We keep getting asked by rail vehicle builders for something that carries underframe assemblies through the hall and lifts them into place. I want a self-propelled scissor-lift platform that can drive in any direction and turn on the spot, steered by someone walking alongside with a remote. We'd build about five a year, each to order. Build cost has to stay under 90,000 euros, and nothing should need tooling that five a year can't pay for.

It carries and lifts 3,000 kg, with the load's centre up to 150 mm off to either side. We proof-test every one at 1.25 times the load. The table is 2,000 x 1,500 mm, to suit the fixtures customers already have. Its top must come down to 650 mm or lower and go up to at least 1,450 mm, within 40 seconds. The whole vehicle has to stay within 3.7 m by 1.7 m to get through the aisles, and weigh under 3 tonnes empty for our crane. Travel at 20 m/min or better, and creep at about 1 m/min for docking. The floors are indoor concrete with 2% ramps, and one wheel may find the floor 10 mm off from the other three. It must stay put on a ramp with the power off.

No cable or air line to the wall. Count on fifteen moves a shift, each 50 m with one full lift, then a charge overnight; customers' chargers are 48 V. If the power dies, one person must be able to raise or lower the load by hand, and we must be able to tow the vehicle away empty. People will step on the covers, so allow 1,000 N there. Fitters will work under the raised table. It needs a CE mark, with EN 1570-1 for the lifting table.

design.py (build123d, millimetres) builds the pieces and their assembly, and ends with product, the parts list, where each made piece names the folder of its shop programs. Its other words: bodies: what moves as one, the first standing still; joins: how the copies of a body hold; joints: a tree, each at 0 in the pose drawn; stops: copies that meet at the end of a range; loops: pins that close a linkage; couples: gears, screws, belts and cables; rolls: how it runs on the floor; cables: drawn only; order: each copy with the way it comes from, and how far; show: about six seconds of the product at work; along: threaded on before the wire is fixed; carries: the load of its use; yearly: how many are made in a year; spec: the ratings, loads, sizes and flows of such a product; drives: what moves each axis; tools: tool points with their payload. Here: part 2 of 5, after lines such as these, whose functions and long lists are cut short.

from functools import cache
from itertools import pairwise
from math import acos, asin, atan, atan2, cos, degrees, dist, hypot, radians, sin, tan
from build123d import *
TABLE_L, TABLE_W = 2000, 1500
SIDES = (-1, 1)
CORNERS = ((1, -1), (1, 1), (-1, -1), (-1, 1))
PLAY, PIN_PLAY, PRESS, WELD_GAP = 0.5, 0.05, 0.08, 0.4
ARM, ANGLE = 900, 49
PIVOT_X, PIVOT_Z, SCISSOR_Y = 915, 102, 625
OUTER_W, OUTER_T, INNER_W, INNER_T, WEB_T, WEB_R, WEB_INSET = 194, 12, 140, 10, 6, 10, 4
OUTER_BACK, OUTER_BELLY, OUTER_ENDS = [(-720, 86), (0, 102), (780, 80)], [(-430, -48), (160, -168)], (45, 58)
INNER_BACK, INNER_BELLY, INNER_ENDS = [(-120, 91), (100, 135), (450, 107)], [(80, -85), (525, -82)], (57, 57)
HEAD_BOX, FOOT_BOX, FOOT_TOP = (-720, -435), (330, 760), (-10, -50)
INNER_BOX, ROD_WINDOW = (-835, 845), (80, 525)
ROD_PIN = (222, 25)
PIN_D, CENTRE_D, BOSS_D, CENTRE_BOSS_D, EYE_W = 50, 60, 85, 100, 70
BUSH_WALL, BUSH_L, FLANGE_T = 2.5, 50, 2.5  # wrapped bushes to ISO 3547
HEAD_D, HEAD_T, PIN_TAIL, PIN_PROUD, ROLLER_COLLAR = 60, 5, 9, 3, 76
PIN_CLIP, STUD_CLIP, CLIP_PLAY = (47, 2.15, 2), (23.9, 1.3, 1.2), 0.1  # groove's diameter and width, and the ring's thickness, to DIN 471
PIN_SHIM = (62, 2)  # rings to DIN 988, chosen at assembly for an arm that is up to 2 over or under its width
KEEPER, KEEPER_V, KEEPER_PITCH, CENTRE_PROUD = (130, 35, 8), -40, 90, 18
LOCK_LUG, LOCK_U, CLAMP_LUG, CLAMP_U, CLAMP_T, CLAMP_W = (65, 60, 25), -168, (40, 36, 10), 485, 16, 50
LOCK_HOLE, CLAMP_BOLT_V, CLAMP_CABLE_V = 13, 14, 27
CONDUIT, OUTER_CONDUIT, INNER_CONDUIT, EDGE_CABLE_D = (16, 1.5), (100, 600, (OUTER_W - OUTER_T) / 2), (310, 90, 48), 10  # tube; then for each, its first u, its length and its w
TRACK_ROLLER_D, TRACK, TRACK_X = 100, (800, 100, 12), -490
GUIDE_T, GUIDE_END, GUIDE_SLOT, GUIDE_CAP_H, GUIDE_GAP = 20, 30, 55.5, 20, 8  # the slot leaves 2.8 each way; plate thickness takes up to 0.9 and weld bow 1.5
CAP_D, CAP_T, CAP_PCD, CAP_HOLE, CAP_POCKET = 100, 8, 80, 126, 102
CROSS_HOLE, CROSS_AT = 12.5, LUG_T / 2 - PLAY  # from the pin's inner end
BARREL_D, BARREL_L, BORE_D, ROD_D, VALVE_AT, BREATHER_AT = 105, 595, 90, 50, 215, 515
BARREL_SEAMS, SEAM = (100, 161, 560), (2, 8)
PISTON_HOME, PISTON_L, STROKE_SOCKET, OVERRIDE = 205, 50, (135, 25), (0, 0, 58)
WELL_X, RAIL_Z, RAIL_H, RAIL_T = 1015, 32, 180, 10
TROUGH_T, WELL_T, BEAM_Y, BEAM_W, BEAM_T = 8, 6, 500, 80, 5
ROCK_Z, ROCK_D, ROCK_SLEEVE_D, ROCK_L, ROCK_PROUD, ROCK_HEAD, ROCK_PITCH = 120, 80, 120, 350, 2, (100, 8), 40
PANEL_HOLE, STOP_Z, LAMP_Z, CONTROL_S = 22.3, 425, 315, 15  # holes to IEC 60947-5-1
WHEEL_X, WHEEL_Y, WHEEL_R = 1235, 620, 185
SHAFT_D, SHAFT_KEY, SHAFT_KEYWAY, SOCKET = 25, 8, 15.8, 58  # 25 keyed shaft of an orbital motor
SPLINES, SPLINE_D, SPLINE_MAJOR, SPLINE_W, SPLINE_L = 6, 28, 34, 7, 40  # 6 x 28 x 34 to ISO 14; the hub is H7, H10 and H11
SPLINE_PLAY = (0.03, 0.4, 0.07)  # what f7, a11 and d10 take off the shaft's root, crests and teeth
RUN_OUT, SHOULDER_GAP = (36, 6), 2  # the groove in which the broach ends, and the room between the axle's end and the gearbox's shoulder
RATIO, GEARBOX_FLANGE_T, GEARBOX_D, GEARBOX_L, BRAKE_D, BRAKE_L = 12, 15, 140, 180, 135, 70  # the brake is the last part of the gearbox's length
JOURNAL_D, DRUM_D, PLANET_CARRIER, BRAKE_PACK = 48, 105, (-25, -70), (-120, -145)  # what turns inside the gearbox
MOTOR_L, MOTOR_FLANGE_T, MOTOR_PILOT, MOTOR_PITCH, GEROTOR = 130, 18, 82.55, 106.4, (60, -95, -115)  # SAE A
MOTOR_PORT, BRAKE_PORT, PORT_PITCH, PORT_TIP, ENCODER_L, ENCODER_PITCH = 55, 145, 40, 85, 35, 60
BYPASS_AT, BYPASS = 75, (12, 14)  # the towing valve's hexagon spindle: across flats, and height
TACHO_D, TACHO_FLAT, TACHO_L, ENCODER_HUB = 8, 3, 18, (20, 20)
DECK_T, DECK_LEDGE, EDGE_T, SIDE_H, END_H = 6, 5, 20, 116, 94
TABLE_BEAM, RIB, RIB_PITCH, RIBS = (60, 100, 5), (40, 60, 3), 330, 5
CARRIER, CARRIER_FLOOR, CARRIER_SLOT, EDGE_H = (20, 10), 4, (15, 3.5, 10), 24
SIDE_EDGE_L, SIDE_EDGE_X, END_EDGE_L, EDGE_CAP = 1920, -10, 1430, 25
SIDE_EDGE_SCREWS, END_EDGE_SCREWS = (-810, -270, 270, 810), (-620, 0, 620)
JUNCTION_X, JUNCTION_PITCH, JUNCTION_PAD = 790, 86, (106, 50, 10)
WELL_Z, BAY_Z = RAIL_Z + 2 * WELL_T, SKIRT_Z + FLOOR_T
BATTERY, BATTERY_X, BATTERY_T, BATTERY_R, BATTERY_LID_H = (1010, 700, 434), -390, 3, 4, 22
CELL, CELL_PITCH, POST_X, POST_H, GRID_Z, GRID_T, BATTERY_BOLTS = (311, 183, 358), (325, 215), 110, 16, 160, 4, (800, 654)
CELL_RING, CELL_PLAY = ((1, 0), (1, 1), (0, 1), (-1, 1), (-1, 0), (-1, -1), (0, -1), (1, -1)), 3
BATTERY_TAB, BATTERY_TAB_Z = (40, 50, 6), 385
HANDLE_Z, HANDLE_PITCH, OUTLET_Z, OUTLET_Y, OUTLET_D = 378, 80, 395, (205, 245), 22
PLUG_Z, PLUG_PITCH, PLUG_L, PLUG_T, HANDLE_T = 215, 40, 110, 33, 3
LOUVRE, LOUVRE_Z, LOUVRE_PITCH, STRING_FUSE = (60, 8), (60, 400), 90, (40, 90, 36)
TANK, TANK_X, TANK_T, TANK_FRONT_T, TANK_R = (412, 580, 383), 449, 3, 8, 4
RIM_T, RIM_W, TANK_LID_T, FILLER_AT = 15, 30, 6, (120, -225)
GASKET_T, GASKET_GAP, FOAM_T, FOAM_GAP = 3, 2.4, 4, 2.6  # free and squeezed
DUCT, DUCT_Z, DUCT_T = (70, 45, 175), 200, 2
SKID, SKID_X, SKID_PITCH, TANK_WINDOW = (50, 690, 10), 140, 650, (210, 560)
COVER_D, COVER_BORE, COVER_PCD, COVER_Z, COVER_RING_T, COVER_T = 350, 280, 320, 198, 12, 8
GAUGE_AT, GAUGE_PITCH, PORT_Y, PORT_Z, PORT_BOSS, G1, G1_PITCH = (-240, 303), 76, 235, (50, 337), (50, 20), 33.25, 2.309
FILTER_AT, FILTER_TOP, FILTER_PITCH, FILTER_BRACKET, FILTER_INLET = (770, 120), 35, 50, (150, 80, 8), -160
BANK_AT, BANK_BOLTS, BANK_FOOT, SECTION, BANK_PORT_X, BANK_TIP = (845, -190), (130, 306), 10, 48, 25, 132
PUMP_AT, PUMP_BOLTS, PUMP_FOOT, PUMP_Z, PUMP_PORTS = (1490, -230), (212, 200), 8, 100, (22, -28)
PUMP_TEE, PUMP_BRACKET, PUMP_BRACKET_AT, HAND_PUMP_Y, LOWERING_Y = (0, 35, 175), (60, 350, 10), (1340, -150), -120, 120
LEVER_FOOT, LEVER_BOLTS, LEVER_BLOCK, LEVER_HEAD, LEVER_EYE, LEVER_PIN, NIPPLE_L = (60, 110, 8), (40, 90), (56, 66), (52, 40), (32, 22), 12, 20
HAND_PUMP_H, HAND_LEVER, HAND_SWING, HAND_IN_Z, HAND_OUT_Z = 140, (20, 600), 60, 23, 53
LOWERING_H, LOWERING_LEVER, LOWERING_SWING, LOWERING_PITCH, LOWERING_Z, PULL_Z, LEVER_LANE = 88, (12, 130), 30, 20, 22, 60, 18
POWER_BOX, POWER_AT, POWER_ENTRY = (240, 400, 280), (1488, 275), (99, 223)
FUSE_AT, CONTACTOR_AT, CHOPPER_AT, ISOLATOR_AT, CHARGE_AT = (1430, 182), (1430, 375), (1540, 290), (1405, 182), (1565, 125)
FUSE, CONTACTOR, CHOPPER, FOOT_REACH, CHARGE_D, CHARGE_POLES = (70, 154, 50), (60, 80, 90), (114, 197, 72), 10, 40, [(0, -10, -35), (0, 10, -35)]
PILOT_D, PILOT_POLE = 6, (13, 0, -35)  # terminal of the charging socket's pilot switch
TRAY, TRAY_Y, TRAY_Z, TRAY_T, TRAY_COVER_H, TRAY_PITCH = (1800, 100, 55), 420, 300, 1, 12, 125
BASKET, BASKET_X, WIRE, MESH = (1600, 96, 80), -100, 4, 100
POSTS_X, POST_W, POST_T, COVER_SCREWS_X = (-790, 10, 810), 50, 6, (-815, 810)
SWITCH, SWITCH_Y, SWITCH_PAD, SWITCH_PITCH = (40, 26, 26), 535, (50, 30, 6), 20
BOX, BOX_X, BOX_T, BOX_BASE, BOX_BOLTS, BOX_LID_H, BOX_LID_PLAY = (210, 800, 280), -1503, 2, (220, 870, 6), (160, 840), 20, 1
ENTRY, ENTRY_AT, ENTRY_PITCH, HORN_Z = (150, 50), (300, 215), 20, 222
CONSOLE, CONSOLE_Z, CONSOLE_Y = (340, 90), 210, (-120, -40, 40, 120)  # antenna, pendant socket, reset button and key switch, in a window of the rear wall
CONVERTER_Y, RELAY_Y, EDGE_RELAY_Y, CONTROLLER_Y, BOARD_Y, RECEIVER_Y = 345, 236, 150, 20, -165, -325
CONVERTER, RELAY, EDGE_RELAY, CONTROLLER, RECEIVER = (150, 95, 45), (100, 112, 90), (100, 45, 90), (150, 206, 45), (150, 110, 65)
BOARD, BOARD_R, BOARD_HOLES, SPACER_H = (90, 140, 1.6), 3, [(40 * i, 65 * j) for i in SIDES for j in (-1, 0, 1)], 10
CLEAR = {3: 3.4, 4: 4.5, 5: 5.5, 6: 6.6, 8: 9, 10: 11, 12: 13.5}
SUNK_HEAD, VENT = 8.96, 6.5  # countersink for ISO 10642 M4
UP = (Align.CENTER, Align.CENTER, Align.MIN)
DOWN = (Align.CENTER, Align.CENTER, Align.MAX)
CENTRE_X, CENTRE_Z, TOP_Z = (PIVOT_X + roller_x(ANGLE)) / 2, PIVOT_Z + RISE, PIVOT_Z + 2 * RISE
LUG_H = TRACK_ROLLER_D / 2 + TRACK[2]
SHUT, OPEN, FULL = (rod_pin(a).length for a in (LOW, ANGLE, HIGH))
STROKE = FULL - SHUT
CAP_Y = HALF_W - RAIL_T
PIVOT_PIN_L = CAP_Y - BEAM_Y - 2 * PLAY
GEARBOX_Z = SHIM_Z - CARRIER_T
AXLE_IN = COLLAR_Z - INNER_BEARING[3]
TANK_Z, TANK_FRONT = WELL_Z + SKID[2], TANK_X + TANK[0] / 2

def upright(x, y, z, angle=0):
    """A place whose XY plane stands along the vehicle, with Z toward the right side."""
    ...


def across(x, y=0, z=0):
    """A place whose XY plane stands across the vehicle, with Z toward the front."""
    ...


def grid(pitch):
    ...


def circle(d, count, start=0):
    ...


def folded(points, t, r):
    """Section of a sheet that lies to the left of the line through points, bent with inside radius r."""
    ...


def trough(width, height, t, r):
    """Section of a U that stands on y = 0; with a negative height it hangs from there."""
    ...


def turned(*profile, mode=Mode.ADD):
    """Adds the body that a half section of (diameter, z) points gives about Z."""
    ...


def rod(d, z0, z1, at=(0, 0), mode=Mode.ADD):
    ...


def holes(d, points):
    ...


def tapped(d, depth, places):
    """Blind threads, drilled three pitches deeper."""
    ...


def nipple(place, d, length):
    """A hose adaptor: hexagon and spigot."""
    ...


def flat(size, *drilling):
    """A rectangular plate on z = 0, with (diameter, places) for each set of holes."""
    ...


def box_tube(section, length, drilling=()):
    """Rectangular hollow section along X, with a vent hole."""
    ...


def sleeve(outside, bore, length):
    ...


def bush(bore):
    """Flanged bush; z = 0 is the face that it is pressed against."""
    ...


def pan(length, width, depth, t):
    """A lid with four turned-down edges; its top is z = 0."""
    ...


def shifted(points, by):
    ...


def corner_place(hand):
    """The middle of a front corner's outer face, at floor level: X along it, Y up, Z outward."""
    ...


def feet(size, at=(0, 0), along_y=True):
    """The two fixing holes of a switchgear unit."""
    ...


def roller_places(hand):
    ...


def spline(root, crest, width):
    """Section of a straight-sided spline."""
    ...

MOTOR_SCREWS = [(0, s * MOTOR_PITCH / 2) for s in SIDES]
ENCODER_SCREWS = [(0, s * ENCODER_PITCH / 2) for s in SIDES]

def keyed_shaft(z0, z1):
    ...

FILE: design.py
@cache
def make_gearbox_output():
    shoulder = AXLE_IN - SHOULDER_GAP - GEARBOX_Z
    teeth = [size - play for size, play in zip((SPLINE_D, SPLINE_MAJOR, SPLINE_W), SPLINE_PLAY)]
    with BuildPart() as shaft:
        rod(DRUM_D - 1, PLANET_CARRIER[0] - 0.1, PLANET_CARRIER[1] + 0.1)
        rod(JOURNAL_D - 0.2, PLANET_CARRIER[0] - 1, shoulder)
        extrude(Pos(0, 0, shoulder) * spline(*teeth), SHOULDER_GAP + SPLINE_L)  # crowned, to take up what gearbox and axle stand out of line
    return shaft.part


@cache
def make_gearbox_input():
    mouth = 10 - GEARBOX_L
    with BuildPart() as shaft:
        rod(JOURNAL_D - 0.2, mouth, PLANET_CARRIER[1] - 0.5)
        rod(DRUM_D - 1, BRAKE_PACK[0] - 0.1, BRAKE_PACK[1] + 0.1)
        rod(SHAFT_D, mouth, SOCKET - GEARBOX_L, mode=Mode.SUBTRACT)
        with Locations((0, 0, mouth)):
            Box(SHAFT_KEYWAY, SHAFT_KEY, SOCKET - 10, align=(Align.MIN, Align.CENTER, Align.MIN), mode=Mode.SUBTRACT)
    return shaft.part


@cache
def make_motor_case():
    d, front, back = GEROTOR
    with BuildPart() as case:
        with BuildSketch():
            Ellipse(48, 67)
        extrude(amount=-MOTOR_FLANGE_T)
        turned((0, 6), (MOTOR_PILOT - 0.05, 6), (MOTOR_PILOT - 0.05, front + 5), (86, front + 5), (86, -MOTOR_L), (0, -MOTOR_L))
        with Locations((-20, 0, -MOTOR_PORT)):
            Box(70, 80, 60)
        for s in SIDES:
            nipple(Pos(-55, s * PORT_PITCH / 2, -MOTOR_PORT) * Rot(0, -90, 0), 18, PORT_TIP - 55)
        with BuildSketch(Plane(Pos(-55, 0, -BYPASS_AT) * Rot(0, -90, 0))):
            RegularPolygon(BYPASS[0] / 2, 6, major_radius=False)
        extrude(amount=BYPASS[1])
        turned((0, 6), (SHAFT_D + 0.1, 6), (SHAFT_D + 0.1, front), (d, front), (d, back), (0, back), mode=Mode.SUBTRACT)
        holes(TACHO_D + 0.1, [(0, 0)])
        holes(CLEAR[12], MOTOR_SCREWS)
        for at in ENCODER_SCREWS:
            rod(5, -MOTOR_L, 12 - MOTOR_L, at=at, mode=Mode.SUBTRACT)
    return case.part


@cache
def make_motor_shaft():
    d, front, back = GEROTOR
    with BuildPart() as shaft:
        turned((0, 4), (SHAFT_D - 0.02, 4), (SHAFT_D - 0.02, front - 0.1), (d - 0.5, front - 0.1), (d - 0.5, back + 0.1), (0, back + 0.1))
        keyed_shaft(4, SOCKET - 2)
        rod(TACHO_D, -MOTOR_L - TACHO_L, back + 0.1)
        with Locations((TACHO_FLAT, 0, -MOTOR_L)):
            Box(TACHO_D, TACHO_D, TACHO_L, align=(Align.MIN, Align.CENTER, Align.MAX), mode=Mode.SUBTRACT)
    return shaft.part


@cache
def make_encoder():
    with BuildPart() as encoder:
        rod(74, -4, 0)
        rod(46, 10 - ENCODER_L, 0)
        rod(14, -ENCODER_L, 0)
        rod(ENCODER_HUB[0] + 0.2, -ENCODER_HUB[1] - 0.2, 0, mode=Mode.SUBTRACT)
        holes(CLEAR[5], ENCODER_SCREWS)
    return encoder.part


@cache
def make_encoder_hub():
    """Carries the magnet ring; the flat of the motor's tacho shaft turns it."""
    d, length = ENCODER_HUB
    with BuildPart() as hub:
        rod(d, -length - 0.1, -0.1)
        with BuildSketch():
            Circle(TACHO_D / 2 + 0.01)
            with Locations((TACHO_FLAT + 0.01, 0)):
                Rectangle(TACHO_D, TACHO_D, align=(Align.MIN, Align.CENTER), mode=Mode.SUBTRACT)
        extrude(amount=-TACHO_L - 0.5, mode=Mode.SUBTRACT)
    return hub.part


# ---------------------------------------------------------------- Scissors
def touch(point, u, r, side):
    """Where a line from point touches the circle of radius r about (u, 0)."""
    angle = atan2(point[1], point[0] - u) + side * acos(r / dist(point, (u, 0)))
    return u + r * cos(angle), r * sin(angle)


def arm_edge(points, ends, side):
    return [touch(points[0], -ARM, ends[0], side), *points, touch(points[-1], ARM, ends[1], -side)]


OUTER_EDGES = arm_edge(OUTER_BACK, OUTER_ENDS, 1), arm_edge(OUTER_BELLY, OUTER_ENDS, -1)
INNER_EDGES = arm_edge(INNER_BACK, INNER_ENDS, 1), arm_edge(INNER_BELLY, INNER_ENDS, -1)
OUTER_GAP, INNER_GAP = OUTER_W - 2 * OUTER_T, INNER_W - 2 * INNER_T


def on_edge(edge, u, lift):
    (u0, v0), (u1, v1) = next(pair for pair in pairwise(edge) if pair[0][0] <= u <= pair[1][0])
    return u, v0 + (v1 - v0) * (u - u0) / (u1 - u0) + lift


def along_edge(edge, u, lift=0):
    """A place on an arm's edge, with X along it."""
    (u0, v0), (u1, v1) = (on_edge(edge, u + k, lift) for k in (0, 1))
    return Pos(u0, v0) * Rot(0, 0, degrees(atan2(v1 - v0, u1 - u0)))


def on_back(u):
    """A place on the inner arm's top web."""
    return along_edge(INNER_EDGES[0], u, -WEB_INSET)


def arm_plate(edges, ends, t, *drilling):
    back, belly = edges
    with BuildPart() as plate:
        with BuildSketch():
            with BuildLine():
                FilletPolyline(*back, radius=150)
                FilletPolyline(*belly, radius=150)
                ThreePointArc(back[0], (-ARM - ends[0], 0), belly[0])
                ThreePointArc(back[-1], (ARM + ends[1], 0), belly[-1])
            make_face()
        extrude(amount=t / 2, both=True)
        for d, points in drilling:
            holes(d, points)
    return plate.part


KEEPER_BOLTS = [(s * KEEPER_PITCH / 2, KEEPER_V) for s in SIDES]


@cache
def make_outer_plate():
    return arm_plate(OUTER_EDGES, OUTER_ENDS, OUTER_T, (PIN_D, [(-ARM, 0)]), (CENTRE_D, [(0, 0)]), (BOSS_D + WELD_GAP, [(ARM, 0)]), (10, KEEPER_BOLTS))


@cache
def make_inner_plate():
    return arm_plate(INNER_EDGES, INNER_ENDS, INNER_T, (PIN_D, [(-ARM, 0), ROD_PIN]), (CENTRE_BOSS_D + WELD_GAP, [(0, 0)]), (BOSS_D + WELD_GAP, [(ARM, 0)]))


def web(points, gap):
    with BuildPart() as strip:
        extrude(folded(points, WEB_T, WEB_R), gap / 2, both=True)
    return strip.part


@cache
def make_head_web():
    back, belly = OUTER_EDGES
    return web([on_edge(belly, HEAD_BOX[1], WEB_INSET), *(on_edge(back, u, -WEB_INSET) for u in HEAD_BOX[::-1])], OUTER_GAP)


@cache
def make_head_floor():
    return web([on_edge(OUTER_EDGES[1], u, WEB_INSET) for u in (HEAD_BOX[0], HEAD_BOX[1] - WEB_T)], OUTER_GAP)


@cache
def make_foot_web():
    return web([(FOOT_BOX[1], FOOT_TOP[1]), (FOOT_BOX[0], FOOT_TOP[0]), on_edge(OUTER_EDGES[1], FOOT_BOX[0], WEB_INSET)], OUTER_GAP)


@cache
def make_foot_floor():
    return web([on_edge(OUTER_EDGES[1], u, WEB_INSET) for u in (FOOT_BOX[0] + WEB_T + 1, FOOT_BOX[1])], OUTER_GAP)


@cache
def make_back_web():
    return web([on_edge(INNER_EDGES[0], u, -WEB_INSET) for u in (INNER_BOX[1], *(u for u, _ in INNER_BACK[::-1]), INNER_BOX[0])], INNER_GAP)


@cache
def make_lower_web():
    return web([on_edge(INNER_EDGES[1], u, WEB_INSET) for u in (INNER_BOX[0], ROD_WINDOW[0])], INNER_GAP)


@cache
def make_upper_web():
    return web([on_edge(INNER_EDGES[1], u, WEB_INSET) for u in (ROD_WINDOW[1], INNER_BOX[1])], INNER_GAP)


FOOT_BOSS_L, ROD_BOSS_L = (OUTER_W - EYE_W) / 2 - PLAY, (INNER_GAP - EYE_W) / 2 - PLAY
CENTRE_SLEEVE_L = OUTER_GAP - 2 * (FLANGE_T + PLAY)
LOWER_ROLLER_L, UPPER_ROLLER_L = INNER_GAP - 2 * (FLANGE_T + PLAY), CENTRE_SLEEVE_L


@cache
def make_foot_boss():
    return sleeve(BOSS_D, PIN_D + 2 * BUSH_WALL, FOOT_BOSS_L)


@cache
def make_rod_boss():
    with BuildPart() as boss:
        add(sleeve(BOSS_D, PIN_D, ROD_BOSS_L))
        with Locations(upright(0, 0, 0)):
            rod(8, 0, BOSS_D, mode=Mode.SUBTRACT)
    return boss.part


@cache
def make_centre_sleeve():
    return sleeve(CENTRE_BOSS_D, CENTRE_D + 2 * BUSH_WALL, CENTRE_SLEEVE_L)


@cache
def make_top_sleeve():
    return sleeve(BOSS_D, PIN_D + 2 * BUSH_WALL, INNER_W)


@cache
def make_lower_roller():
    return sleeve(TRACK_ROLLER_D, PIN_D + 2 * BUSH_WALL, LOWER_ROLLER_L)


@cache
def make_upper_roller():
    return sleeve(TRACK_ROLLER_D, PIN_D + 2 * BUSH_WALL, UPPER_ROLLER_L)


@cache
def make_pivot_bush():
    return bush(PIN_D)


@cache
def make_eye_bush():
    return sleeve(PIN_D + 2 * BUSH_WALL + PRESS, PIN_D, EYE_W)


@cache
def make_centre_bush():
    return bush(CENTRE_D)


def arm_lug(size, d, v):
    with BuildPart() as lug:
        with BuildSketch() as outline:
            Rectangle(size[0], size[1], align=(Align.CENTER, Align.MIN))
            fillet(outline.vertices().group_by(Axis.Y)[-1], 10)
        extrude(amount=-size[2])
        holes(d, [(0, v)])
    return lug.part


@cache
def make_lock_lug():
    """Takes a shackle, by which the scissors are slung into the frame."""
    return arm_lug(LOCK_LUG, LOCK_HOLE, 40)


@cache
def make_clamp_lug():
    return arm_lug(CLAMP_LUG, 8, CLAMP_BOLT_V)


@cache
def make_cable_clamp():
    with BuildPart() as clamp:
        with Locations((0, 6, 0)):
            Box(26, 30, CLAMP_T, align=(Align.CENTER, Align.MIN, Align.MIN))
        holes(CLEAR[8], [(0, CLAMP_BOLT_V)])
        with Locations(across(0, CLAMP_CABLE_V, CLAMP_T / 2)):
            Hole(5.5)
    return clamp.part


def conduit(length):
    d, wall = CONDUIT
    with BuildPart() as tube:
        turned((d - 2 * wall, 0), (d, 0), (d, length), (d - 2 * wall, length))
    return tube.part


@cache
def make_outer_conduit():
    """Carries the safety edges' cable on the back of the outer arm, clear of the gap between the arms."""
    return conduit(OUTER_CONDUIT[1])


@cache
def make_inner_conduit():
    return conduit(INNER_CONDUIT[1])


@cache
def make_conduit_bush():
    """z = 0 is the conduit's end; the mouth is flared."""
    d, wall = CONDUIT
    with BuildPart() as liner:
        turned((EDGE_CABLE_D, -12), (d - 2 * wall, -12), (d - 2 * wall, 0), (d - 1, 0), (d - 1, 4), (EDGE_CABLE_D + 3, 4), (EDGE_CABLE_D, 0))
    return liner.part


@cache
def make_centre_pin():
    d, face = CENTRE_D - PIN_PLAY, OUTER_W / 2
    z0, z1 = -face - PIN_PROUD, face + CENTRE_PROUD
    with BuildPart() as pin:
        turned((0, z0), (d - 4, z0), (d, z0 + 2), (d, z1 - 2), (d - 4, z1), (0, z1))
        with Locations((0, KEEPER_V + KEEPER[1] / 2 + 2 * CLIP_PLAY, face - CLIP_PLAY)):
            Box(CENTRE_D, CENTRE_D, KEEPER[2] + 2 * CLIP_PLAY, align=(Align.CENTER, Align.MAX, Align.MIN), mode=Mode.SUBTRACT)
    return pin.part


@cache
def make_keeper_plate():
    with BuildPart() as keeper:
        with BuildSketch():
            with Locations((0, KEEPER_V)):
                RectangleRounded(KEEPER[0], KEEPER[1], 3)
        extrude(amount=KEEPER[2])
        holes(CLEAR[10], KEEPER_BOLTS)
    return keeper.part


ROD_GROOVE = INNER_W / 2 + PIN_SHIM[1] + CLIP_PLAY


@cache
def make_rod_pin():
    d, face, (neck, width, _) = PIN_D - PIN_PLAY, INNER_W / 2, PIN_CLIP
    end = -face - PIN_TAIL
    with BuildPart() as pin:
        turned((0, end), (d - 2, end), (d, end + 1), (d, -ROD_GROOVE - width), (neck, -ROD_GROOVE - width), (neck, -ROD_GROOVE), (d, -ROD_GROOVE), (d, face),
               (HEAD_D, face), (HEAD_D, face + HEAD_T - 1), (HEAD_D - 2, face + HEAD_T), (0, face + HEAD_T))
    return pin.part


def collar_pin(width, plate, tail):
    """Pressed into the arm's plate up to its collar. The collar takes the side thrust to the guide, which so shuts the pin in."""
    d, seat, face = PIN_D - PIN_PLAY, PIN_D + PRESS, width / 2
    low, high = -face - PIN_PROUD, face + tail
    with BuildPart() as pin:
        turned((0, low), (d - 4, low), (d, low + 2), (d, face - plate), (seat, face - plate), (seat, face), (ROLLER_COLLAR, face), (ROLLER_COLLAR, face + HEAD_T - 1),
               (ROLLER_COLLAR - 2, face + HEAD_T), (PIN_D, face + HEAD_T), (PIN_D, high - 1), (PIN_D - 2, high), (0, high))
    return pin.part


@cache
def make_lower_pin():
    """Its tail reaches on through the guide to the prop."""
    return collar_pin(INNER_W, INNER_T, CAP_Y - SCISSOR_Y - INNER_W / 2 - PIN_PROUD)


@cache
def make_upper_pin():
    return collar_pin(OUTER_W, OUTER_T, GUIDE_GAP + GUIDE_T - PIN_PROUD)


@cache
def make_circlip(size):
    neck, _, t = size
    r, lug = neck / 2, 0.05 * neck + 1.8
    with BuildPart() as clip:
        with BuildSketch():
            with Locations((0.02 * neck, 0)):
                Circle(r + lug)
            with Locations(*[(0.7 - r - lug, s * (lug + 1.8)) for s in SIDES]):
                Circle(lug)
                Circle(0.3 * lug, mode=Mode.SUBTRACT)
            Circle(r, mode=Mode.SUBTRACT)
            Rectangle(neck, 4, align=(Align.MAX, Align.CENTER), mode=Mode.SUBTRACT)
        extrude(amount=t)
    return clip.part


def pivot_pin_blank():
    d = PIN_D - PIN_PLAY
    with BuildPart() as blank:
        turned((0, -PIVOT_PIN_L), (d - 4, -PIVOT_PIN_L), (d, 2 - PIVOT_PIN_L), (d, -1), (d - 2, 0), (0, 0))
    return blank.part


@cache
def make_pivot_pin():
    """At the foot of the scissors its cross hole takes the screw in the lug; at the table nothing drags it round, and the hole stays empty."""
    with BuildPart() as pin:
        add(pivot_pin_blank())
        tapped(12, 18, [Location()])  # for a puller, which also turns the cross hole into line
        holes(CROSS_HOLE, [upright(0, 0, CROSS_AT - PIVOT_PIN_L)])
    return pin.part


@cache
def make_pivot_cap():
    with BuildPart() as cap:
        rod(CAP_D, 0, CAP_T)
        with Locations(*[(*p, CAP_T) for p in circle(CAP_PCD, 4)]):
            CounterSinkHole(CLEAR[4] / 2, SUNK_HEAD / 2, counter_sink_angle=90)
    return cap.part


def eye(d):
    Cylinder(d / 2, EYE_W)
    Hole(PIN_D / 2 + BUSH_WALL)


@cache
def make_cylinder_barrel():
    """Along X from its eye; the ports lie toward -Y."""
    with BuildPart() as barrel:
        with Locations(across(0)):
            rod(56, 0, 75)
            rod(BARREL_D, 70, BARREL_L)
            for x in BARREL_SEAMS:
                rod(BARREL_D + 2 * SEAM[0], x, x + SEAM[1])
            rod(BORE_D, PISTON_HOME, PISTON_HOME + PISTON_L + STROKE, mode=Mode.SUBTRACT)
            rod(ROD_D + 0.1, PISTON_HOME, BARREL_L, mode=Mode.SUBTRACT)
        eye(88)
        with Locations(upright(STROKE_SOCKET[0], -BARREL_D / 2, 0)):  # M12 socket of the stroke transducer
            rod(16, -4, STROKE_SOCKET[1])
        with Locations(upright(VALVE_AT, -BARREL_D / 2, 0)):
            rod(32, -4, 12)
            rod(16.66, -2, 12, mode=Mode.SUBTRACT)
        with Locations(upright(BREATHER_AT, -BARREL_D / 2, 0)):
            rod(30, -4, 14)
            rod(16.66, 0, 14, mode=Mode.SUBTRACT)
    return barrel.part


@cache
def make_cylinder_rod():
    """Along -X from its eye."""
    with BuildPart() as piston:
        with Locations(across(0)):
            rod(ROD_D, PISTON_HOME - SHUT, -30)
            rod(BORE_D - 0.1, PISTON_HOME - SHUT, PISTON_HOME + PISTON_L - SHUT)
        with Locations((-58, 0, 0)):
            Box(76, 58, 58)
        eye(84)
    return piston.part


@cache
def make_breather():
    with BuildPart() as breather:
        turned((0, -10), (16.66, -10), (16.66, 0), (24, 0), (24, 18), (27, 18), (27, 30), (20, 34), (0, 34))
    return breather.part


@cache
def make_holding_valve():
    """On the base port, which lies along Z; the coil points along +Y."""
    with BuildPart() as valve:
        rod(16.66, -11, 0)
        Box(50, 56, 46, align=UP)
        with Locations(Pos(0, 28, 25) * Rot(-90, 0, 0)):
            rod(38, 0, 48)
            rod(22, 48, 56)
            rod(9, 56, 68)
        with Locations((33, 55, 25)):
            Box(32, 28, 28)
        nipple(across(25, -8, 25), 14, 28)
        nipple(Pos(*OVERRIDE[:2], 46), 5, OVERRIDE[2] - 46)  # ferrule of the override's pull cable
    return valve.part


# ---------------------------------------------------------------- Table
@cache
def make_deck():
    return flat((TABLE_L - 2 * DECK_LEDGE, TABLE_W - 2 * DECK_LEDGE, DECK_T))


@cache
def make_table_side_right():
    """Hangs from y = 0; its outer face is z = 0."""
    pivot = (PIVOT_X, -LUG_H)
    with BuildPart() as side:
        Box(TABLE_L, SIDE_H, EDGE_T, align=(Align.CENTER, Align.MAX, Align.MAX))
        rod(CAP_POCKET, -RAIL_T, 0, at=pivot, mode=Mode.SUBTRACT)
        holes(PIN_D + 2, [pivot])
        holes(4, shifted(circle(CAP_PCD, 4), pivot))
        tapped(4, 10, [upright(SIDE_EDGE_X + x, -SIDE_H, -EDGE_T / 2) for x in SIDE_EDGE_SCREWS])
    return side.part


@cache
def make_table_side_left():
    with BuildPart() as side:
        mirror(make_table_side_right(), about=Plane.XY)
    return side.part


@cache
def make_table_end():
    with BuildPart() as end:
        Box(TABLE_W - 2 * EDGE_T, END_H, EDGE_T, align=(Align.CENTER, Align.MAX, Align.CENTER))
        tapped(4, 10, [upright(y, -END_H, 0) for y in END_EDGE_SCREWS])
    return end.part


@cache
def make_table_beam():
    return box_tube(TABLE_BEAM, TABLE_L - 2 * EDGE_T)


@cache
def make_table_rib():
    return box_tube(RIB, 2 * (BEAM_Y - TABLE_BEAM[0]))


@cache
def make_junction_pad():
    return flat(JUNCTION_PAD, (4, [(s * JUNCTION_PITCH / 2, 0) for s in SIDES]))


def edge_carrier(length, screws):
    """Aluminium C rail along X, hanging from z = 0."""
    (w, h), (slot_w, slot_h, mouth) = CARRIER, CARRIER_SLOT
    with BuildPart() as rail:
        with BuildSketch(Plane.YZ):
            Rectangle(w, h, align=(Align.CENTER, Align.MAX))
            with Locations((0, -CARRIER_FLOOR)):
                Rectangle(slot_w, slot_h, align=(Align.CENTER, Align.MAX), mode=Mode.SUBTRACT)
                Rectangle(mouth, h, align=(Align.CENTER, Align.MAX), mode=Mode.SUBTRACT)
        extrude(amount=length / 2, both=True)
        for x in screws:
            with Locations(Pos(x, 0, -CARRIER_FLOOR) * Rot(180, 0, 0)):
                rod(CLEAR[4], -CARRIER_FLOOR, 0, mode=Mode.SUBTRACT)
                Cone(CLEAR[4] / 2, SUNK_HEAD / 2, (SUNK_HEAD - CLEAR[4]) / 2, align=DOWN, mode=Mode.SUBTRACT)
    return rail.part


@cache
def make_side_carrier():
    return edge_carrier(SIDE_EDGE_L - 2 * EDGE_CAP, SIDE_EDGE_SCREWS)


@cache
def make_end_carrier():
    return edge_carrier(END_EDGE_L - 2 * EDGE_CAP, END_EDGE_SCREWS)


@cache
def make_safety_edge(length):
    (w, h), (slot_w, slot_h, mouth) = CARRIER, CARRIER_SLOT
    with BuildPart() as edge:
        with BuildSketch(Plane.YZ) as section:
            with Locations((0, -h)):
                Rectangle(w, EDGE_H, align=(Align.CENTER, Align.MAX))
            fillet(section.vertices().group_by(Axis.Y)[0], w / 2 - 1)
            with Locations((0, -CARRIER_FLOOR)):
                Rectangle(slot_w, slot_h, align=(Align.CENTER, Align.MAX))
                Rectangle(mouth, h, align=(Align.CENTER, Align.MAX))
        extrude(amount=length / 2, both=True)
        with Locations(*[(s * (length - EDGE_CAP) / 2, 0) for s in SIDES]):
            Box(EDGE_CAP, w, h, align=DOWN)
    return edge.part


# ---------------------------------------------------------------- Oil tank, pump and valves
TANK_BODY_L = TANK[0] - TANK_T - TANK_FRONT_T
TANK_SCREWS = [(i * (TANK[0] - RIM_W) / 2, j * (TANK[1] - RIM_W) / 6) for i in (-1, 0, 1) for j in (-3, -1, 1, 3) if i or abs(j) == 3]
COVER_SCREWS = circle(COVER_PCD, 6, 90)
GAUGE_SCREWS = [(0, s * GAUGE_PITCH / 2) for s in SIDES]
TANK_PORTS = [(PORT_Y, z) for z in PORT_Z]
FILTER_SCREWS = [(0, s * FILTER_PITCH / 2) for s in SIDES]


def open_box(length, width, height, t, r, *drilling):
    """Bottom and both sides of a box, folded from one sheet."""
    with BuildPart() as body:
        extrude(Plane.YZ * trough(width, height, t, r), length / 2, both=True)
        for d, places in drilling:
            with Locations(*places):
                Cylinder(d / 2, 2 * t + 1, mode=Mode.SUBTRACT)
    return body.part


def box_end(width, height, t, r, *drilling):
    with BuildPart() as end:
        with BuildSketch() as outline:
            Rectangle(width, height, align=(Align.CENTER, Align.MIN))
            fillet(outline.vertices().group_by(Axis.Y)[0], r)
        extrude(amount=t)
        for d, points in drilling:
            holes(d, points)
    return end.part


@cache
def make_tank_body():
    return open_box(TANK_BODY_L, TANK[1], TANK[2], TANK_T, TANK_R)


@cache
def make_tank_front():
    return box_end(TANK[1], TANK[2], TANK_FRONT_T, TANK_R + TANK_T, (COVER_BORE, [(0, COVER_Z)]), (36, TANK_PORTS), (10, shifted(GAUGE_SCREWS, GAUGE_AT)))


@cache
def make_tank_back():
    return box_end(TANK[1], TANK[2], TANK_T, TANK_R + TANK_T)


@cache
def make_return_duct():
    """Leads the returning oil down below the level."""
    with BuildPart() as duct:
        extrude(trough(DUCT[0], DUCT[1], DUCT_T, DUCT_T), DUCT[2], dir=(0, 0, 1))
    return duct.part


def tank_frame():
    with BuildSketch() as frame:
        Rectangle(TANK[0], TANK[1])
        RectangleRounded(TANK[0] - 2 * RIM_W, TANK[1] - 2 * RIM_W, 10, mode=Mode.SUBTRACT)
    return frame.sketch


@cache
def make_tank_rim():
    """Its threads are blind, so that no oil gets past the gasket."""
    with BuildPart() as rim:
        extrude(tank_frame(), RIM_T)
        tapped(6, 9.5, [Pos(*at, RIM_T) for at in TANK_SCREWS])
    return rim.part


@cache
def make_tank_gasket():
    with BuildPart() as gasket:
        extrude(tank_frame(), GASKET_T)
        holes(CLEAR[6], TANK_SCREWS)
    return gasket.part


@cache
def make_tank_lid():
    return flat((TANK[0], TANK[1], TANK_LID_T), (CLEAR[6], TANK_SCREWS), (24, [FILLER_AT]))


def cover_disc(t, bore, d):
    with BuildPart() as disc:
        rod(COVER_D, 0, t)
        if bore:
            holes(bore, [(0, 0)])
        holes(d, COVER_SCREWS)
    return disc.part


@cache
def make_cover_ring():
    return cover_disc(COVER_RING_T, COVER_BORE, 8)


@cache
def make_cover_gasket():
    return cover_disc(GASKET_T, COVER_BORE, CLEAR[8])


@cache
def make_cleaning_cover():
    return cover_disc(COVER_T, 0, CLEAR[8])


@cache
def make_port_boss():  # G1
    d, length = PORT_BOSS
    with BuildPart() as boss:
        turned((G1, 0), (d, 0), (d, length - 1), (d - 2, length), (G1, length))
    return boss.part


@cache
def make_tank_skid():
    return flat(SKID, (CLEAR[6], [(0, s * SKID_PITCH / 2) for s in SIDES]))


@cache
def make_filter_bracket():
    with BuildPart() as bracket:
        with Locations((TANK_FRONT - FILTER_AT[0], 0)):
            Box(*FILTER_BRACKET, align=(Align.MIN, Align.CENTER, Align.MIN))
        holes(CLEAR[8], FILTER_SCREWS)
    return bracket.part

@cache
def make_tank_adaptor(reach, length=33):
    """A long one ends in the swivel nut that joins it to the filter's outlet."""
    with BuildPart() as adaptor:
        rod(G1, -16, 0)
        nipple(Location(), 30, 33)
        if length > 33:
            nipple(Pos(0, 0, length) * Rot(180, 0, 0), 30, length - 11)
        rod(29, -reach, 0)  # on the strainer this is its mesh
        rod(22, -reach, length, mode=Mode.SUBTRACT)
    return adaptor.part


RETURN_L = FILTER_AT[0] - 36 - TANK_FRONT - PORT_BOSS[1]


@cache
def make_filler_cap():
    with BuildPart() as cap:
        turned((0, -12), (24, -12), (24, 0), (80, 0), (80, 4), (52, 6), (52, 14), (76, 14), (76, 40), (66, 46), (0, 47))
        with Locations((0, 0, 24)):
            with PolarLocations(38, 8):
                Box(3, 14, 8, mode=Mode.SUBTRACT)
    return cap.part


@cache
def make_level_gauge():
    with BuildPart() as gauge:
        with BuildSketch():
            RectangleRounded(42, 125, 6)
        extrude(amount=18)
        with BuildSketch(Plane.XY.offset(18)):
            SlotOverall(54, 14, rotation=90)
        extrude(amount=-4, mode=Mode.SUBTRACT)
        holes(10.5, GAUGE_SCREWS)
    return gauge.part


@cache
def make_gauge_bolt():
    """Hollow: the oil reaches the glass through it."""
    with BuildPart() as bolt:
        add(make_hex_bolt(10, 28))
        rod(4, -28, -7, mode=Mode.SUBTRACT)
        with Locations(across(0, 0, -9)):
            Hole(1.5)
    return bolt.part


@cache
def make_filter_head():
    outlet = PORT_Y - FILTER_AT[1]
    with BuildPart() as head:
        Box(64, 110, 2 * FILTER_TOP)
        fillet(head.edges().filter_by(Axis.Y), 12)
        turned((0, -FILTER_TOP), (100, -FILTER_TOP), (100, 8 - FILTER_TOP), (76, 16 - FILTER_TOP), (68, 4), (0, 4))
        nipple(across(30, 0, 15), 14, 14)  # plug of the gauge port
        with Locations(Rot(-90, 0, 0)):
            rod(36, FILTER_INLET, outlet)
        for y, way in ((-55, 90), (55, -90)):
            nipple(Pos(0, y, 0) * Rot(way, 0, 0), 38, 42)
        with Locations((0, FILTER_INLET, 0), (0, outlet, 0)):
            Sphere(23)
        rod(42, -21, 0, at=(0, FILTER_INLET))
        with Locations(across(0, outlet)):
            rod(42, -21, 0)
        nipple(Pos(0, FILTER_INLET, -21) * Rot(180, 0, 0), 32, 45)
        nipple(Pos(-21, outlet, 0) * Rot(0, -90, 0), 28, 15)
        for at in FILTER_SCREWS:
            rod(8, FILTER_TOP - 12, FILTER_TOP, at=at, mode=Mode.SUBTRACT)
    return head.part


@cache
def make_filter_can():
    with BuildPart() as can:
        rod(95, -FILTER_TOP - 145, -FILTER_TOP)
        fillet(can.edges().sort_by(Axis.Z)[0], 12)
    return can.part


BANK_PORTS = [[(s * BANK_PORT_X, (1.7 - k) * SECTION) for s in SIDES] for k in range(5)]
BRAKE_PORTS = [(-33 + 22 * k, -150) for k in range(4)]
RETURN_PORT, PRESSURE_PORT, BANK_PLUG = (-90, 125, BANK_TIP), (85, 125, 70), (-90, -132, 100)
HAND_PORTS = [(70, 125, 30), (70, -80, 90)]  # left and right cylinder

LOWERING_PORTS = [(70, -2 - 24 * k, 90) for k in range(3)]  # left cylinder, right cylinder and tank


@cache
def make_valve_bank():
    with BuildPart() as bank:
        Box(BANK_BOLTS[0] + 24, 330, BANK_FOOT, align=UP)
        Box(100, 330, 102, align=UP)
        for ports in BANK_PORTS:
            with Locations(across(0, ports[0][1], 60)):
                rod(42, -125, 0)
                rod(32, 0, 85)
            for at in ports:
                nipple(Pos(*at, 102), 18, BANK_TIP - 102)
        for at in BRAKE_PORTS:
            nipple(Pos(*at, 102), 10, BANK_TIP - 102)
        with Locations((-80, RETURN_PORT[1], 102)):
            Box(70, 26, 50, align=DOWN)
        nipple(Pos(*RETURN_PORT[:2], 100), 22, BANK_TIP - 100)
        for (x, y, z), d in ((PRESSURE_PORT, 20), *[(port, 10) for port in HAND_PORTS], *[(port, 8) for port in LOWERING_PORTS]):
            nipple(across(50, y, z), d, x - 50)
        with Locations((-75, BANK_PLUG[1], BANK_PLUG[2])):
            Box(60, 14, 16, align=DOWN)
        with Locations(*grid(BANK_BOLTS)):
            Cylinder(CLEAR[6] / 2, BANK_FOOT, align=UP, mode=Mode.SUBTRACT)
    return bank.part


@cache
def make_pump_motor():
    with BuildPart() as motor:
        Box(PUMP_BOLTS[0] + 24, PUMP_BOLTS[1] + 40, PUMP_FOOT, align=UP)
        Box(110, PUMP_BOLTS[1], 30, align=UP)
        with Locations(upright(0, 0, PUMP_Z)):
            rod(188, -150, 150)
            rod(194, 110, 165)
            rod(130, -165, -150)
        for s in SIDES:
            rod(16, PUMP_Z, PUMP_Z + 110, at=(s * 25, -60))
        holes(CLEAR[8], grid(PUMP_BOLTS))
    return motor.part


@cache
def make_gear_pump():
    with BuildPart() as pump:
        with Locations((0, -PUMP_AT[1], PUMP_Z)):
            Box(90, 130, 110)
        fillet(pump.edges().filter_by(Axis.Y), 20)
        for y, d in zip(PUMP_PORTS, (30, 20)):
            nipple(Pos(-45, y - PUMP_AT[1], ROCK_Z - BAY_Z) * Rot(0, -90, 0), d, 33)
        nipple(Pos(PUMP_TEE[0], PUMP_TEE[1] - PUMP_AT[1], PUMP_TEE[2] - 20), 10, 20)
    return pump.part


LEVER_SCREWS = [p for y in (HAND_PUMP_Y, LOWERING_Y) for p in shifted(grid(LEVER_BOLTS), (0, y))]
HAND_PIVOT, LOWERING_PIVOT = across(0, 0, HAND_PUMP_H), upright(0, 0, LOWERING_H)
LOWERING_LEVERS = [LOWERING_PIVOT * Pos(0, 0, -s * LEVER_LANE) for s in SIDES]
HAND_INLET = across(LEVER_BLOCK[0] / 2, 0, HAND_IN_Z)
HAND_OUTLETS = [Pos(0, LEVER_BLOCK[1] / 2, HAND_OUT_Z) * Rot(-90, 0, 0), Pos(-LEVER_BLOCK[0] / 2, 0, HAND_OUT_Z) * Rot(0, -90, 0)]  # left and right cylinder
LOWERING_WAYS = [Pos(-LEVER_BLOCK[0] / 2, k * LOWERING_PITCH, LOWERING_Z) * Rot(0, -90, 0) for k in (1, 0, -1)]
PULLS = [Pos(-LEVER_BLOCK[0] / 2, s * LOWERING_PITCH / 2, PULL_Z) * Rot(0, -90, 0) for s in SIDES]


@cache
def make_pump_bracket():
    """Lies on the front cross web, and holds hand pump and lowering valve where they are worked from in front of the vehicle."""
    return flat(PUMP_BRACKET, (6, LEVER_SCREWS))


def lever_block(pivot, lever, swing, nipples, lanes=(0,)):
    """A hydraulic block on a four-bolt foot. Each lever works in a slot whose ends are the stops; plungers and links are left out"""
    (head_d, head_w), (eye_d, eye_w) = LEVER_HEAD, LEVER_EYE
    with BuildPart() as block:
        Box(*LEVER_FOOT, align=UP)
        holes(CLEAR[6], grid(LEVER_BOLTS))
        Box(*LEVER_BLOCK, pivot.position.Z, align=UP)
        with Locations(pivot):
            Cylinder(head_d / 2, head_w + lanes[-1] - lanes[0])
        for lane in lanes:
            with BuildSketch(Plane(pivot * Pos(0, 0, lane))):
                Circle(eye_d / 2 + 0.2)
                for k in range(3):
                    Rectangle(head_d, lever[0], rotation=k * swing / 2, align=(Align.MIN, Align.CENTER))
                Circle(LEVER_PIN / 2, mode=Mode.SUBTRACT)
            extrude(amount=eye_w / 2 + 0.2, both=True, mode=Mode.SUBTRACT)
        for place, d in nipples:
            nipple(place, d, NIPPLE_L)
    return block.part


@cache
def make_hand_pump():
    return lever_block(HAND_PIVOT, HAND_LEVER, HAND_SWING, [(place, 10) for place in (HAND_INLET, *HAND_OUTLETS)])


@cache
def make_lowering_valve():
    return lever_block(LOWERING_PIVOT, LOWERING_LEVER, LOWERING_SWING, [*[(place, 8) for place in LOWERING_WAYS], *[(place, 5) for place in PULLS]], [s * LEVER_LANE for s in SIDES])


@cache
def make_lever(d, length):
    """Along X from its eye to its grip."""
    eye_d, eye_w = LEVER_EYE
    with BuildPart() as lever:
        Cylinder(eye_d / 2, eye_w)
        with Locations(across(0)):
            rod(d, 0, length)
            rod(d + 6, length - 80, length)
        Hole(LEVER_PIN / 2 + 0.05)
    return lever.part


# ---------------------------------------------------------------- Battery
BATTERY_BODY_L = BATTERY[0] - 2 * BATTERY_T
CELLS = [(i * CELL_PITCH[0], j * CELL_PITCH[1]) for i, j in CELL_RING]
HANDLES = [Rot(0, 0, a) * upright(0, -BATTERY[1] / 2, HANDLE_Z) for a in (0, 180)]
HANDLE_SCREWS = [(s * HANDLE_PITCH / 2, 12) for s in SIDES]
PLUG_AT = (sum(OUTLET_Y) / 2, PLUG_Z)
PLUG_SCREWS = [(0, s * PLUG_PITCH / 2) for s in SIDES]


@cache
def make_battery_body():
    return open_box(BATTERY_BODY_L, BATTERY[1], BATTERY[2], BATTERY_T, BATTERY_R,
                    (CLEAR[6], grid(BATTERY_BOLTS)), (CLEAR[5], [side * Pos(*p) for side in HANDLES for p in HANDLE_SCREWS]))


@cache
def make_battery_front():
    return box_end(BATTERY[1], BATTERY[2], BATTERY_T, BATTERY_R + BATTERY_T, (OUTLET_D, [(y, OUTLET_Z) for y in OUTLET_Y]), (CLEAR[5], shifted(PLUG_SCREWS, PLUG_AT)))


@cache
def make_battery_back():
    with BuildPart() as back:
        add(box_end(BATTERY[1], BATTERY[2], BATTERY_T, BATTERY_R + BATTERY_T))
        with BuildSketch():  # vents for the gas of charging
            with Locations(*[(0, z) for z in LOUVRE_Z]):
                with GridLocations(LOUVRE_PITCH, 0, 7, 1):
                    SlotOverall(*LOUVRE)
        extrude(amount=BATTERY_T, mode=Mode.SUBTRACT)
    return back.part


@cache
def make_battery_grid():
    with BuildPart() as plate:
        with BuildSketch():
            Rectangle(BATTERY_BODY_L, BATTERY[1] - 2 * BATTERY_T)
            with Locations(*CELLS):
                RectangleRounded(CELL[0] + 2 * CELL_PLAY, CELL[1] + 2 * CELL_PLAY, 6, mode=Mode.SUBTRACT)
        extrude(amount=GRID_T)
        holes(26, grid(BATTERY_BOLTS))
        holes(4, feet(STRING_FUSE, along_y=False))
    return plate.part


@cache
def make_battery_tab():
    """One at each rear corner of the box."""
    return flat(BATTERY_TAB)


@cache
def make_battery_lid():
    return pan(BATTERY[0] + 4 * BOX_T, BATTERY[1] + 4 * BOX_T, BATTERY_LID_H, BOX_T)


@cache
def make_gel_block():
    with BuildPart() as block:
        with BuildSketch():
            RectangleRounded(CELL[0], CELL[1], 8)
        extrude(amount=CELL[2] - POST_H)
        for s in SIDES:
            rod(20, 0, CELL[2], at=(s * POST_X, 0))
    return block.part


@cache
def make_battery_handle():
    with BuildPart() as handle:
        with BuildSketch():
            RectangleRounded(130, 60, 10)
        extrude(amount=12)
        with BuildSketch(Plane.XY.offset(HANDLE_T)):
            RectangleRounded(110, 42, 5)
        extrude(amount=12, mode=Mode.SUBTRACT)
        holes(CLEAR[5], HANDLE_SCREWS)
    return handle.part


@cache
def make_grommet():
    with BuildPart() as grommet:
        turned((14, -2), (23, -2), (24, 0), (OUTLET_D, 0), (OUTLET_D, BATTERY_T), (28, BATTERY_T), (28, BATTERY_T + 2), (14, BATTERY_T + 2))
    return grommet.part


@cache
def make_battery_plug():
    with BuildPart() as plug:
        Box(70, PLUG_L, PLUG_T, align=UP)
        fillet(plug.edges().filter_by(Axis.Y), 4)
        holes(CLEAR[5], PLUG_SCREWS)
    return plug.part


# ---------------------------------------------------------------- Trays and electrics
COVER_SCREW_Z = TRAY[2] - 6
TRAY_SCREWS = [upright(x, 0, COVER_SCREW_Z) for x in COVER_SCREWS_X]


@cache
def make_cable_tray():
    count = int(TRAY[0] // TRAY_PITCH)
    with BuildPart() as tray:
        extrude(Plane.YZ * trough(TRAY[1], TRAY[2], TRAY_T, TRAY_T), TRAY[0] / 2, both=True)
        with BuildSketch(Plane.XZ):
            with GridLocations(TRAY_PITCH, 0, count, 1):
                with Locations((-20, 22)):
                    RectangleRounded(52, 22, 6)
                with Locations((-40, 40), (2, 40), (44, 40)):
                    SlotOverall(26, 6)
                with Locations((22, 28), (56, 28), (26, 14), (58, 14)):
                    SlotOverall(16, 7)
            with Locations(*[(x, COVER_SCREW_Z) for x in COVER_SCREWS_X]):
                Circle(1.6)
        extrude(amount=TRAY[1], both=True, mode=Mode.SUBTRACT)
        holes(CLEAR[6], [(x, 0) for x in POSTS_X])
    return tray.part


@cache
def make_tray_cover():
    with BuildPart() as cover:
        extrude(Plane.YZ * Pos(0, TRAY[2] + TRAY_T) * trough(TRAY[1] + 2 * TRAY_T, -TRAY_COVER_H, TRAY_T, TRAY_T), TRAY[0] / 2, both=True)
        with Locations(*TRAY_SCREWS):
            Hole(2.25)
    return cover.part


@cache
def make_hose_basket():
    length, width, height = BASKET
    with BuildPart() as basket:
        for k in range(int(length // MESH) + 1):
            extrude(Plane.YZ.offset(k * MESH - length / 2) * Pos(0, WIRE) * trough(width - 2 * WIRE, height - WIRE, WIRE, 2 * WIRE), WIRE / 2, both=True)
        for y, z in ((width / 2 - WIRE / 2 - 0.5, height - WIRE), (22, WIRE / 2 + 0.25)):
            with Locations((0, y, z), (0, -y, z)):
                Box(length + WIRE, WIRE, WIRE + 0.5)
    return basket.part


@cache
def make_limit_switch():
    with BuildPart() as switch:
        Box(*SWITCH, align=UP)
        holes(CLEAR[4], [(s * SWITCH_PITCH / 2, 0) for s in SIDES])
    return switch.part


def terminals(size, count):
    """Tips of the studs or sockets along the top of a switchgear unit."""
    return [(0, (k + 0.5 - count / 2) * size[1] / count, size[2] + 12) for k in range(count)]


@cache
def make_switchgear(size, count, screw, along_y=True):
    """A cased unit with two fixing feet and a row of terminals."""
    with BuildPart() as unit:
        Box(*size, align=UP)
        fillet(unit.edges().filter_by(Axis.Z), 4)
        Box(*((24, size[1] + 4 * FOOT_REACH) if along_y else (size[0] + 4 * FOOT_REACH, 24)), screw, align=UP)
        for x, y, z in terminals(size, count):
            rod(min(16, size[1] / count - 2), size[2], z, at=(x, y))
        holes(CLEAR[screw], feet(size, along_y=along_y))
    return unit.part


BOX_UNITS = ((CONVERTER, CONVERTER_Y, 3), (RELAY, RELAY_Y, 11), (EDGE_RELAY, EDGE_RELAY_Y, 4), (CONTROLLER, CONTROLLER_Y, 16), (RECEIVER, RECEIVER_Y, 3))  # with their terminals
UNIT_SCREWS = [p for size, y, _ in BOX_UNITS for p in feet(size, (0, y), along_y=False)]
BOARD_SCREWS = shifted(BOARD_HOLES, (0, BOARD_Y))
ENTRY_HOLES = [(k * ENTRY_PITCH, s * ENTRY_PITCH / 2) for k in range(-3, 4) for s in SIDES]
BOX_SCREW = 9  # below the rim


@cache
def make_box_base():
    return flat(BOX_BASE, (CLEAR[6], grid(BOX_BOLTS)), (4, UNIT_SCREWS), (3, BOARD_SCREWS))


def cabinet_front(size, entries, *drilling):
    with BuildPart() as wall:
        with BuildSketch():
            Rectangle(size[1], size[2], align=(Align.CENTER, Align.MIN))
            with Locations(*entries):
                RectangleRounded(*ENTRY, 4, mode=Mode.SUBTRACT)
        extrude(amount=BOX_T)
        for d, points in drilling:
            holes(d, points)
    return wall.part


def cabinet_wall(size):
    """Back and both sides, folded from one sheet; it is open toward +X."""
    with BuildPart() as wall:
        extrude(Pos(-size[0] / 2, 0) * Rot(0, 0, -90) * trough(size[1], size[0] - BOX_T, BOX_T, BOX_T), size[2], dir=(0, 0, 1))
        with Locations(upright(0, 0, size[2] - BOX_SCREW)):
            Hole(1.65)
    return wall.part


def cabinet_lid(size, *drilling):
    grow = 2 * (BOX_T + BOX_LID_PLAY)
    with BuildPart() as lid:
        add(pan(size[0] + grow, size[1] + grow, BOX_LID_H, BOX_T))
        with Locations(upright(0, 0, -BOX_SCREW - FOAM_GAP - BOX_T)):
            Hole(2.25)
        for d, points in drilling:
            holes(d, points)
    return lid.part


def cabinet_gasket(size):
    """Fills the lid out to its skirts, so that the walls' edges sink into it all round."""
    with BuildPart() as gasket:
        with BuildSketch():
            Rectangle(size[0] + 2 * BOX_LID_PLAY, size[1] + 2 * BOX_LID_PLAY)
            Rectangle(size[0] - 20, size[1] - 20, mode=Mode.SUBTRACT)
        extrude(amount=FOAM_T)
    return gasket.part


@cache
def make_box_front():
    return cabinet_front(BOX, [(s * ENTRY_AT[0], ENTRY_AT[1]) for s in SIDES], (PANEL_HOLE, [(0, HORN_Z)]))


@cache
def make_box_wall():
    with BuildPart() as wall:
        add(cabinet_wall(BOX))
        holes(PANEL_HOLE, [across(0, y, CONSOLE_Z) for y in CONSOLE_Y])
    return wall.part


@cache
def make_box_lid():
    return cabinet_lid(BOX)


@cache
def make_box_gasket():
    return cabinet_gasket(BOX)


# The power box is welded tight onto the front floor, with its flat face toward the well
POWER_SIDE = Pos(0, POWER_BOX[1] / 2 - BOX_T, POWER_ENTRY[1]) * Rot(-90, 0, 0)
ISOLATOR_HOLE, CHARGE_HOLE = ((POWER_AT[0] - x, POWER_AT[1] - y) for x, y in (ISOLATOR_AT, CHARGE_AT))


@cache
def make_power_box_face():
    return cabinet_front(POWER_BOX, [POWER_ENTRY])


@cache
def make_power_box_wall():
    with BuildPart() as wall:
        add(cabinet_wall(POWER_BOX))
        with BuildSketch(Plane(POWER_SIDE)):
            RectangleRounded(*ENTRY, 4)
        extrude(amount=BOX_T, mode=Mode.SUBTRACT)
    return wall.part


@cache
def make_power_box_lid():
    return cabinet_lid(POWER_BOX, (PANEL_HOLE, [ISOLATOR_HOLE]), (CHARGE_D + 0.5, [CHARGE_HOLE]))


@cache
def make_power_box_gasket():
    return cabinet_gasket(POWER_BOX)


@cache
def make_fuse_box():
    """The isolator's square shaft reaches up into the handle on the lid."""
    with BuildPart() as unit:
        add(make_switchgear(FUSE, 7, 6))
        with Locations((ISOLATOR_AT[0] - FUSE_AT[0], ISOLATOR_AT[1] - FUSE_AT[1])):
            Box(8, 8, POWER_BOX[2] + 5, align=UP)
    return unit.part


@cache
def make_isolator_handle():
    with BuildPart() as handle:
        turned((0, -16), (22, -16), (22, 0), (66, 0), (66, 10), (40, 14), (0, 14))
        Box(14, 60, 34, align=UP)
        with Locations((0, 0, 5)):
            Box(8.2, 8.2, 21, align=DOWN, mode=Mode.SUBTRACT)
    return handle.part


@cache
def make_charging_socket():
    with BuildPart() as inlet:
        turned((0, -25), (CHARGE_D, -25), (CHARGE_D, 0), (64, 0), (64, 6), (54, 6), (54, 34), (60, 34), (60, 46), (0, 48))
        for x, y, z in CHARGE_POLES:
            rod(12, z, 0, at=(x, y))
        rod(PILOT_D, PILOT_POLE[2], 0, at=PILOT_POLE[:2])
    return inlet.part


@cache
def make_entry_plate():
    with BuildPart() as plate:
        for grow, z0, z1 in ((0, 0, BOX_T), (10, BOX_T, BOX_T + 5), (2, -2, 0)):
            with BuildSketch(Plane.XY.offset(z0)):
                RectangleRounded(ENTRY[0] + grow, ENTRY[1] + grow, 4 + grow / 2)
            extrude(amount=z1 - z0)
        holes(14, ENTRY_HOLES)  # each has a membrane that grips and seals its cable
    return plate.part


@cache
def make_horn():
    with BuildPart() as horn:
        turned((0, -25), (16, -25), (16, -16), (22, -16), (22, 0), (60, 0), (60, 32), (44, 32), (20, 14), (0, 14))
    return horn.part


@cache
def make_console_unit(d, height):
    """Antenna, socket, button or key switch with a sealed M22 neck."""
    with BuildPart() as unit:
        turned((0, -25), (16, -25), (16, -16), (22, -16), (22, 0), (d, 0), (d, 0.6 * height), (0.75 * d, height), (0, height))
    return unit.part


@cache
def make_driver_board():
    with BuildPart() as board:
        with BuildSketch():
            RectangleRounded(BOARD[0], BOARD[1], BOARD_R)
        extrude(amount=BOARD[2])
        holes(3.2, BOARD_HOLES)
    return board.part


@cache
def make_board_spacer():
    with BuildPart() as spacer:
        with BuildSketch():
            RegularPolygon(2.75, 6, major_radius=False)
        extrude(amount=SPACER_H)
        rod(3, -5, 0)
        rod(3, SPACER_H - 7, SPACER_H, mode=Mode.SUBTRACT)
    return spacer.part


# ---------------------------------------------------------------- Standard fasteners
def socket(flats, top, depth):
    with BuildSketch(Plane.XY.offset(top)) as hexagon:
        RegularPolygon(flats / 2, 6, major_radius=False)
    extrude(hexagon.sketch, -depth, mode=Mode.SUBTRACT)


def shank(d, length):
    return (0, -length), (0.85 * d, -length), (d, 0.075 * d - length)


@cache
def make_cap_screw(d, length):
    head, key = {4: (7, 3), 5: (8.5, 4), 6: (10, 5), 8: (13, 6), 10: (16, 8), 12: (18, 10)}[d]
    with BuildPart() as screw:
        turned(*shank(d, length), (d, 0), (head, 0), (head, 0.9 * d), (head - 0.2 * d, d), (0, d))
        socket(key, d, 0.55 * d)
    return screw.part


@cache
def make_hex_bolt(d, length):
    flats, head = {6: (10, 4), 8: (13, 5.3), 10: (16, 6.4)}[d]
    with BuildPart() as bolt:
        with BuildSketch():
            RegularPolygon(flats / 2, 6, major_radius=False)
        extrude(amount=head)
        turned(*shank(d, length), (d, 0), (0, 0))
    return bolt.part


@cache
def make_sunk_screw(d, length):
    with BuildPart() as screw:
        turned(*shank(d, length), (d, -0.62 * d), (2.24 * d, 0), (0, 0))
        socket(0.625 * d, 0, 0.4 * d)
    return screw.part


@cache
def make_pan_screw(d, length, head, height):
    with BuildPart() as screw:
        turned(*shank(d, length), (d, 0), (head, 0), (head, 0.4 * height), (0.55 * head, height), (0, height))
        socket(0.6 * d, height, 0.5 * height)
    return screw.part


@cache
def make_set_screw(d, length):
    with BuildPart() as screw:
        turned((0, -length), (0.68 * d, -length), (d, 0.16 * d - length), (d, 0), (0, 0))
        socket(d / 2, 0, d / 2)
    return screw.part


@cache
def make_nut(d, collar=0):
    """A lock nut has a collar, which holds its nylon ring."""
    flats, height = {5: (8, 4.7), 10: (16, 8.4)}[d]
    with BuildPart() as nut:
        with BuildSketch():
            RegularPolygon(flats / 2, 6, major_radius=False)
        extrude(amount=height)
        rod(0.9 * flats, 0, height + collar)
        holes(d, [(0, 0)])
    return nut.part


@cache
def make_washer(bore, outside, t):
    with BuildPart() as washer:
        turned((bore, 0), (outside, 0), (outside, t), (bore, t))
    return washer.part


@cache
def make_dowel(d, length):
    with BuildPart() as dowel:
        turned((0, 0), (d - 2, 0), (d, 1), (d, length - 1), (d - 2, length), (0, length))
    return dowel.part


# ---------------------------------------------------------------- Places
FLIP = Rot(180, 0, 0)
ENDS = [Location(), Rot(0, 0, 180)]
HANDS = [i * j for i, j in CORNERS]
WHEELS = [Plane((i * WHEEL_X, j * WHEEL_Y, WHEEL_R), x_dir=(0, 0, -1), z_dir=(0, j, 0)).location for i, j in CORNERS]
BARRELS = [wheel * place for wheel, hand in zip(WHEELS, HANDS) for place in roller_places(hand)]
PANELS = [ENDS[i < 0] * corner_place(i * j) * Pos(CONTROL_S * i * j, 0, 0) for i, j in CORNERS]
OUTER = [upright(CENTRE_X, s * SCISSOR_Y, CENTRE_Z, -ANGLE) for s in SIDES]
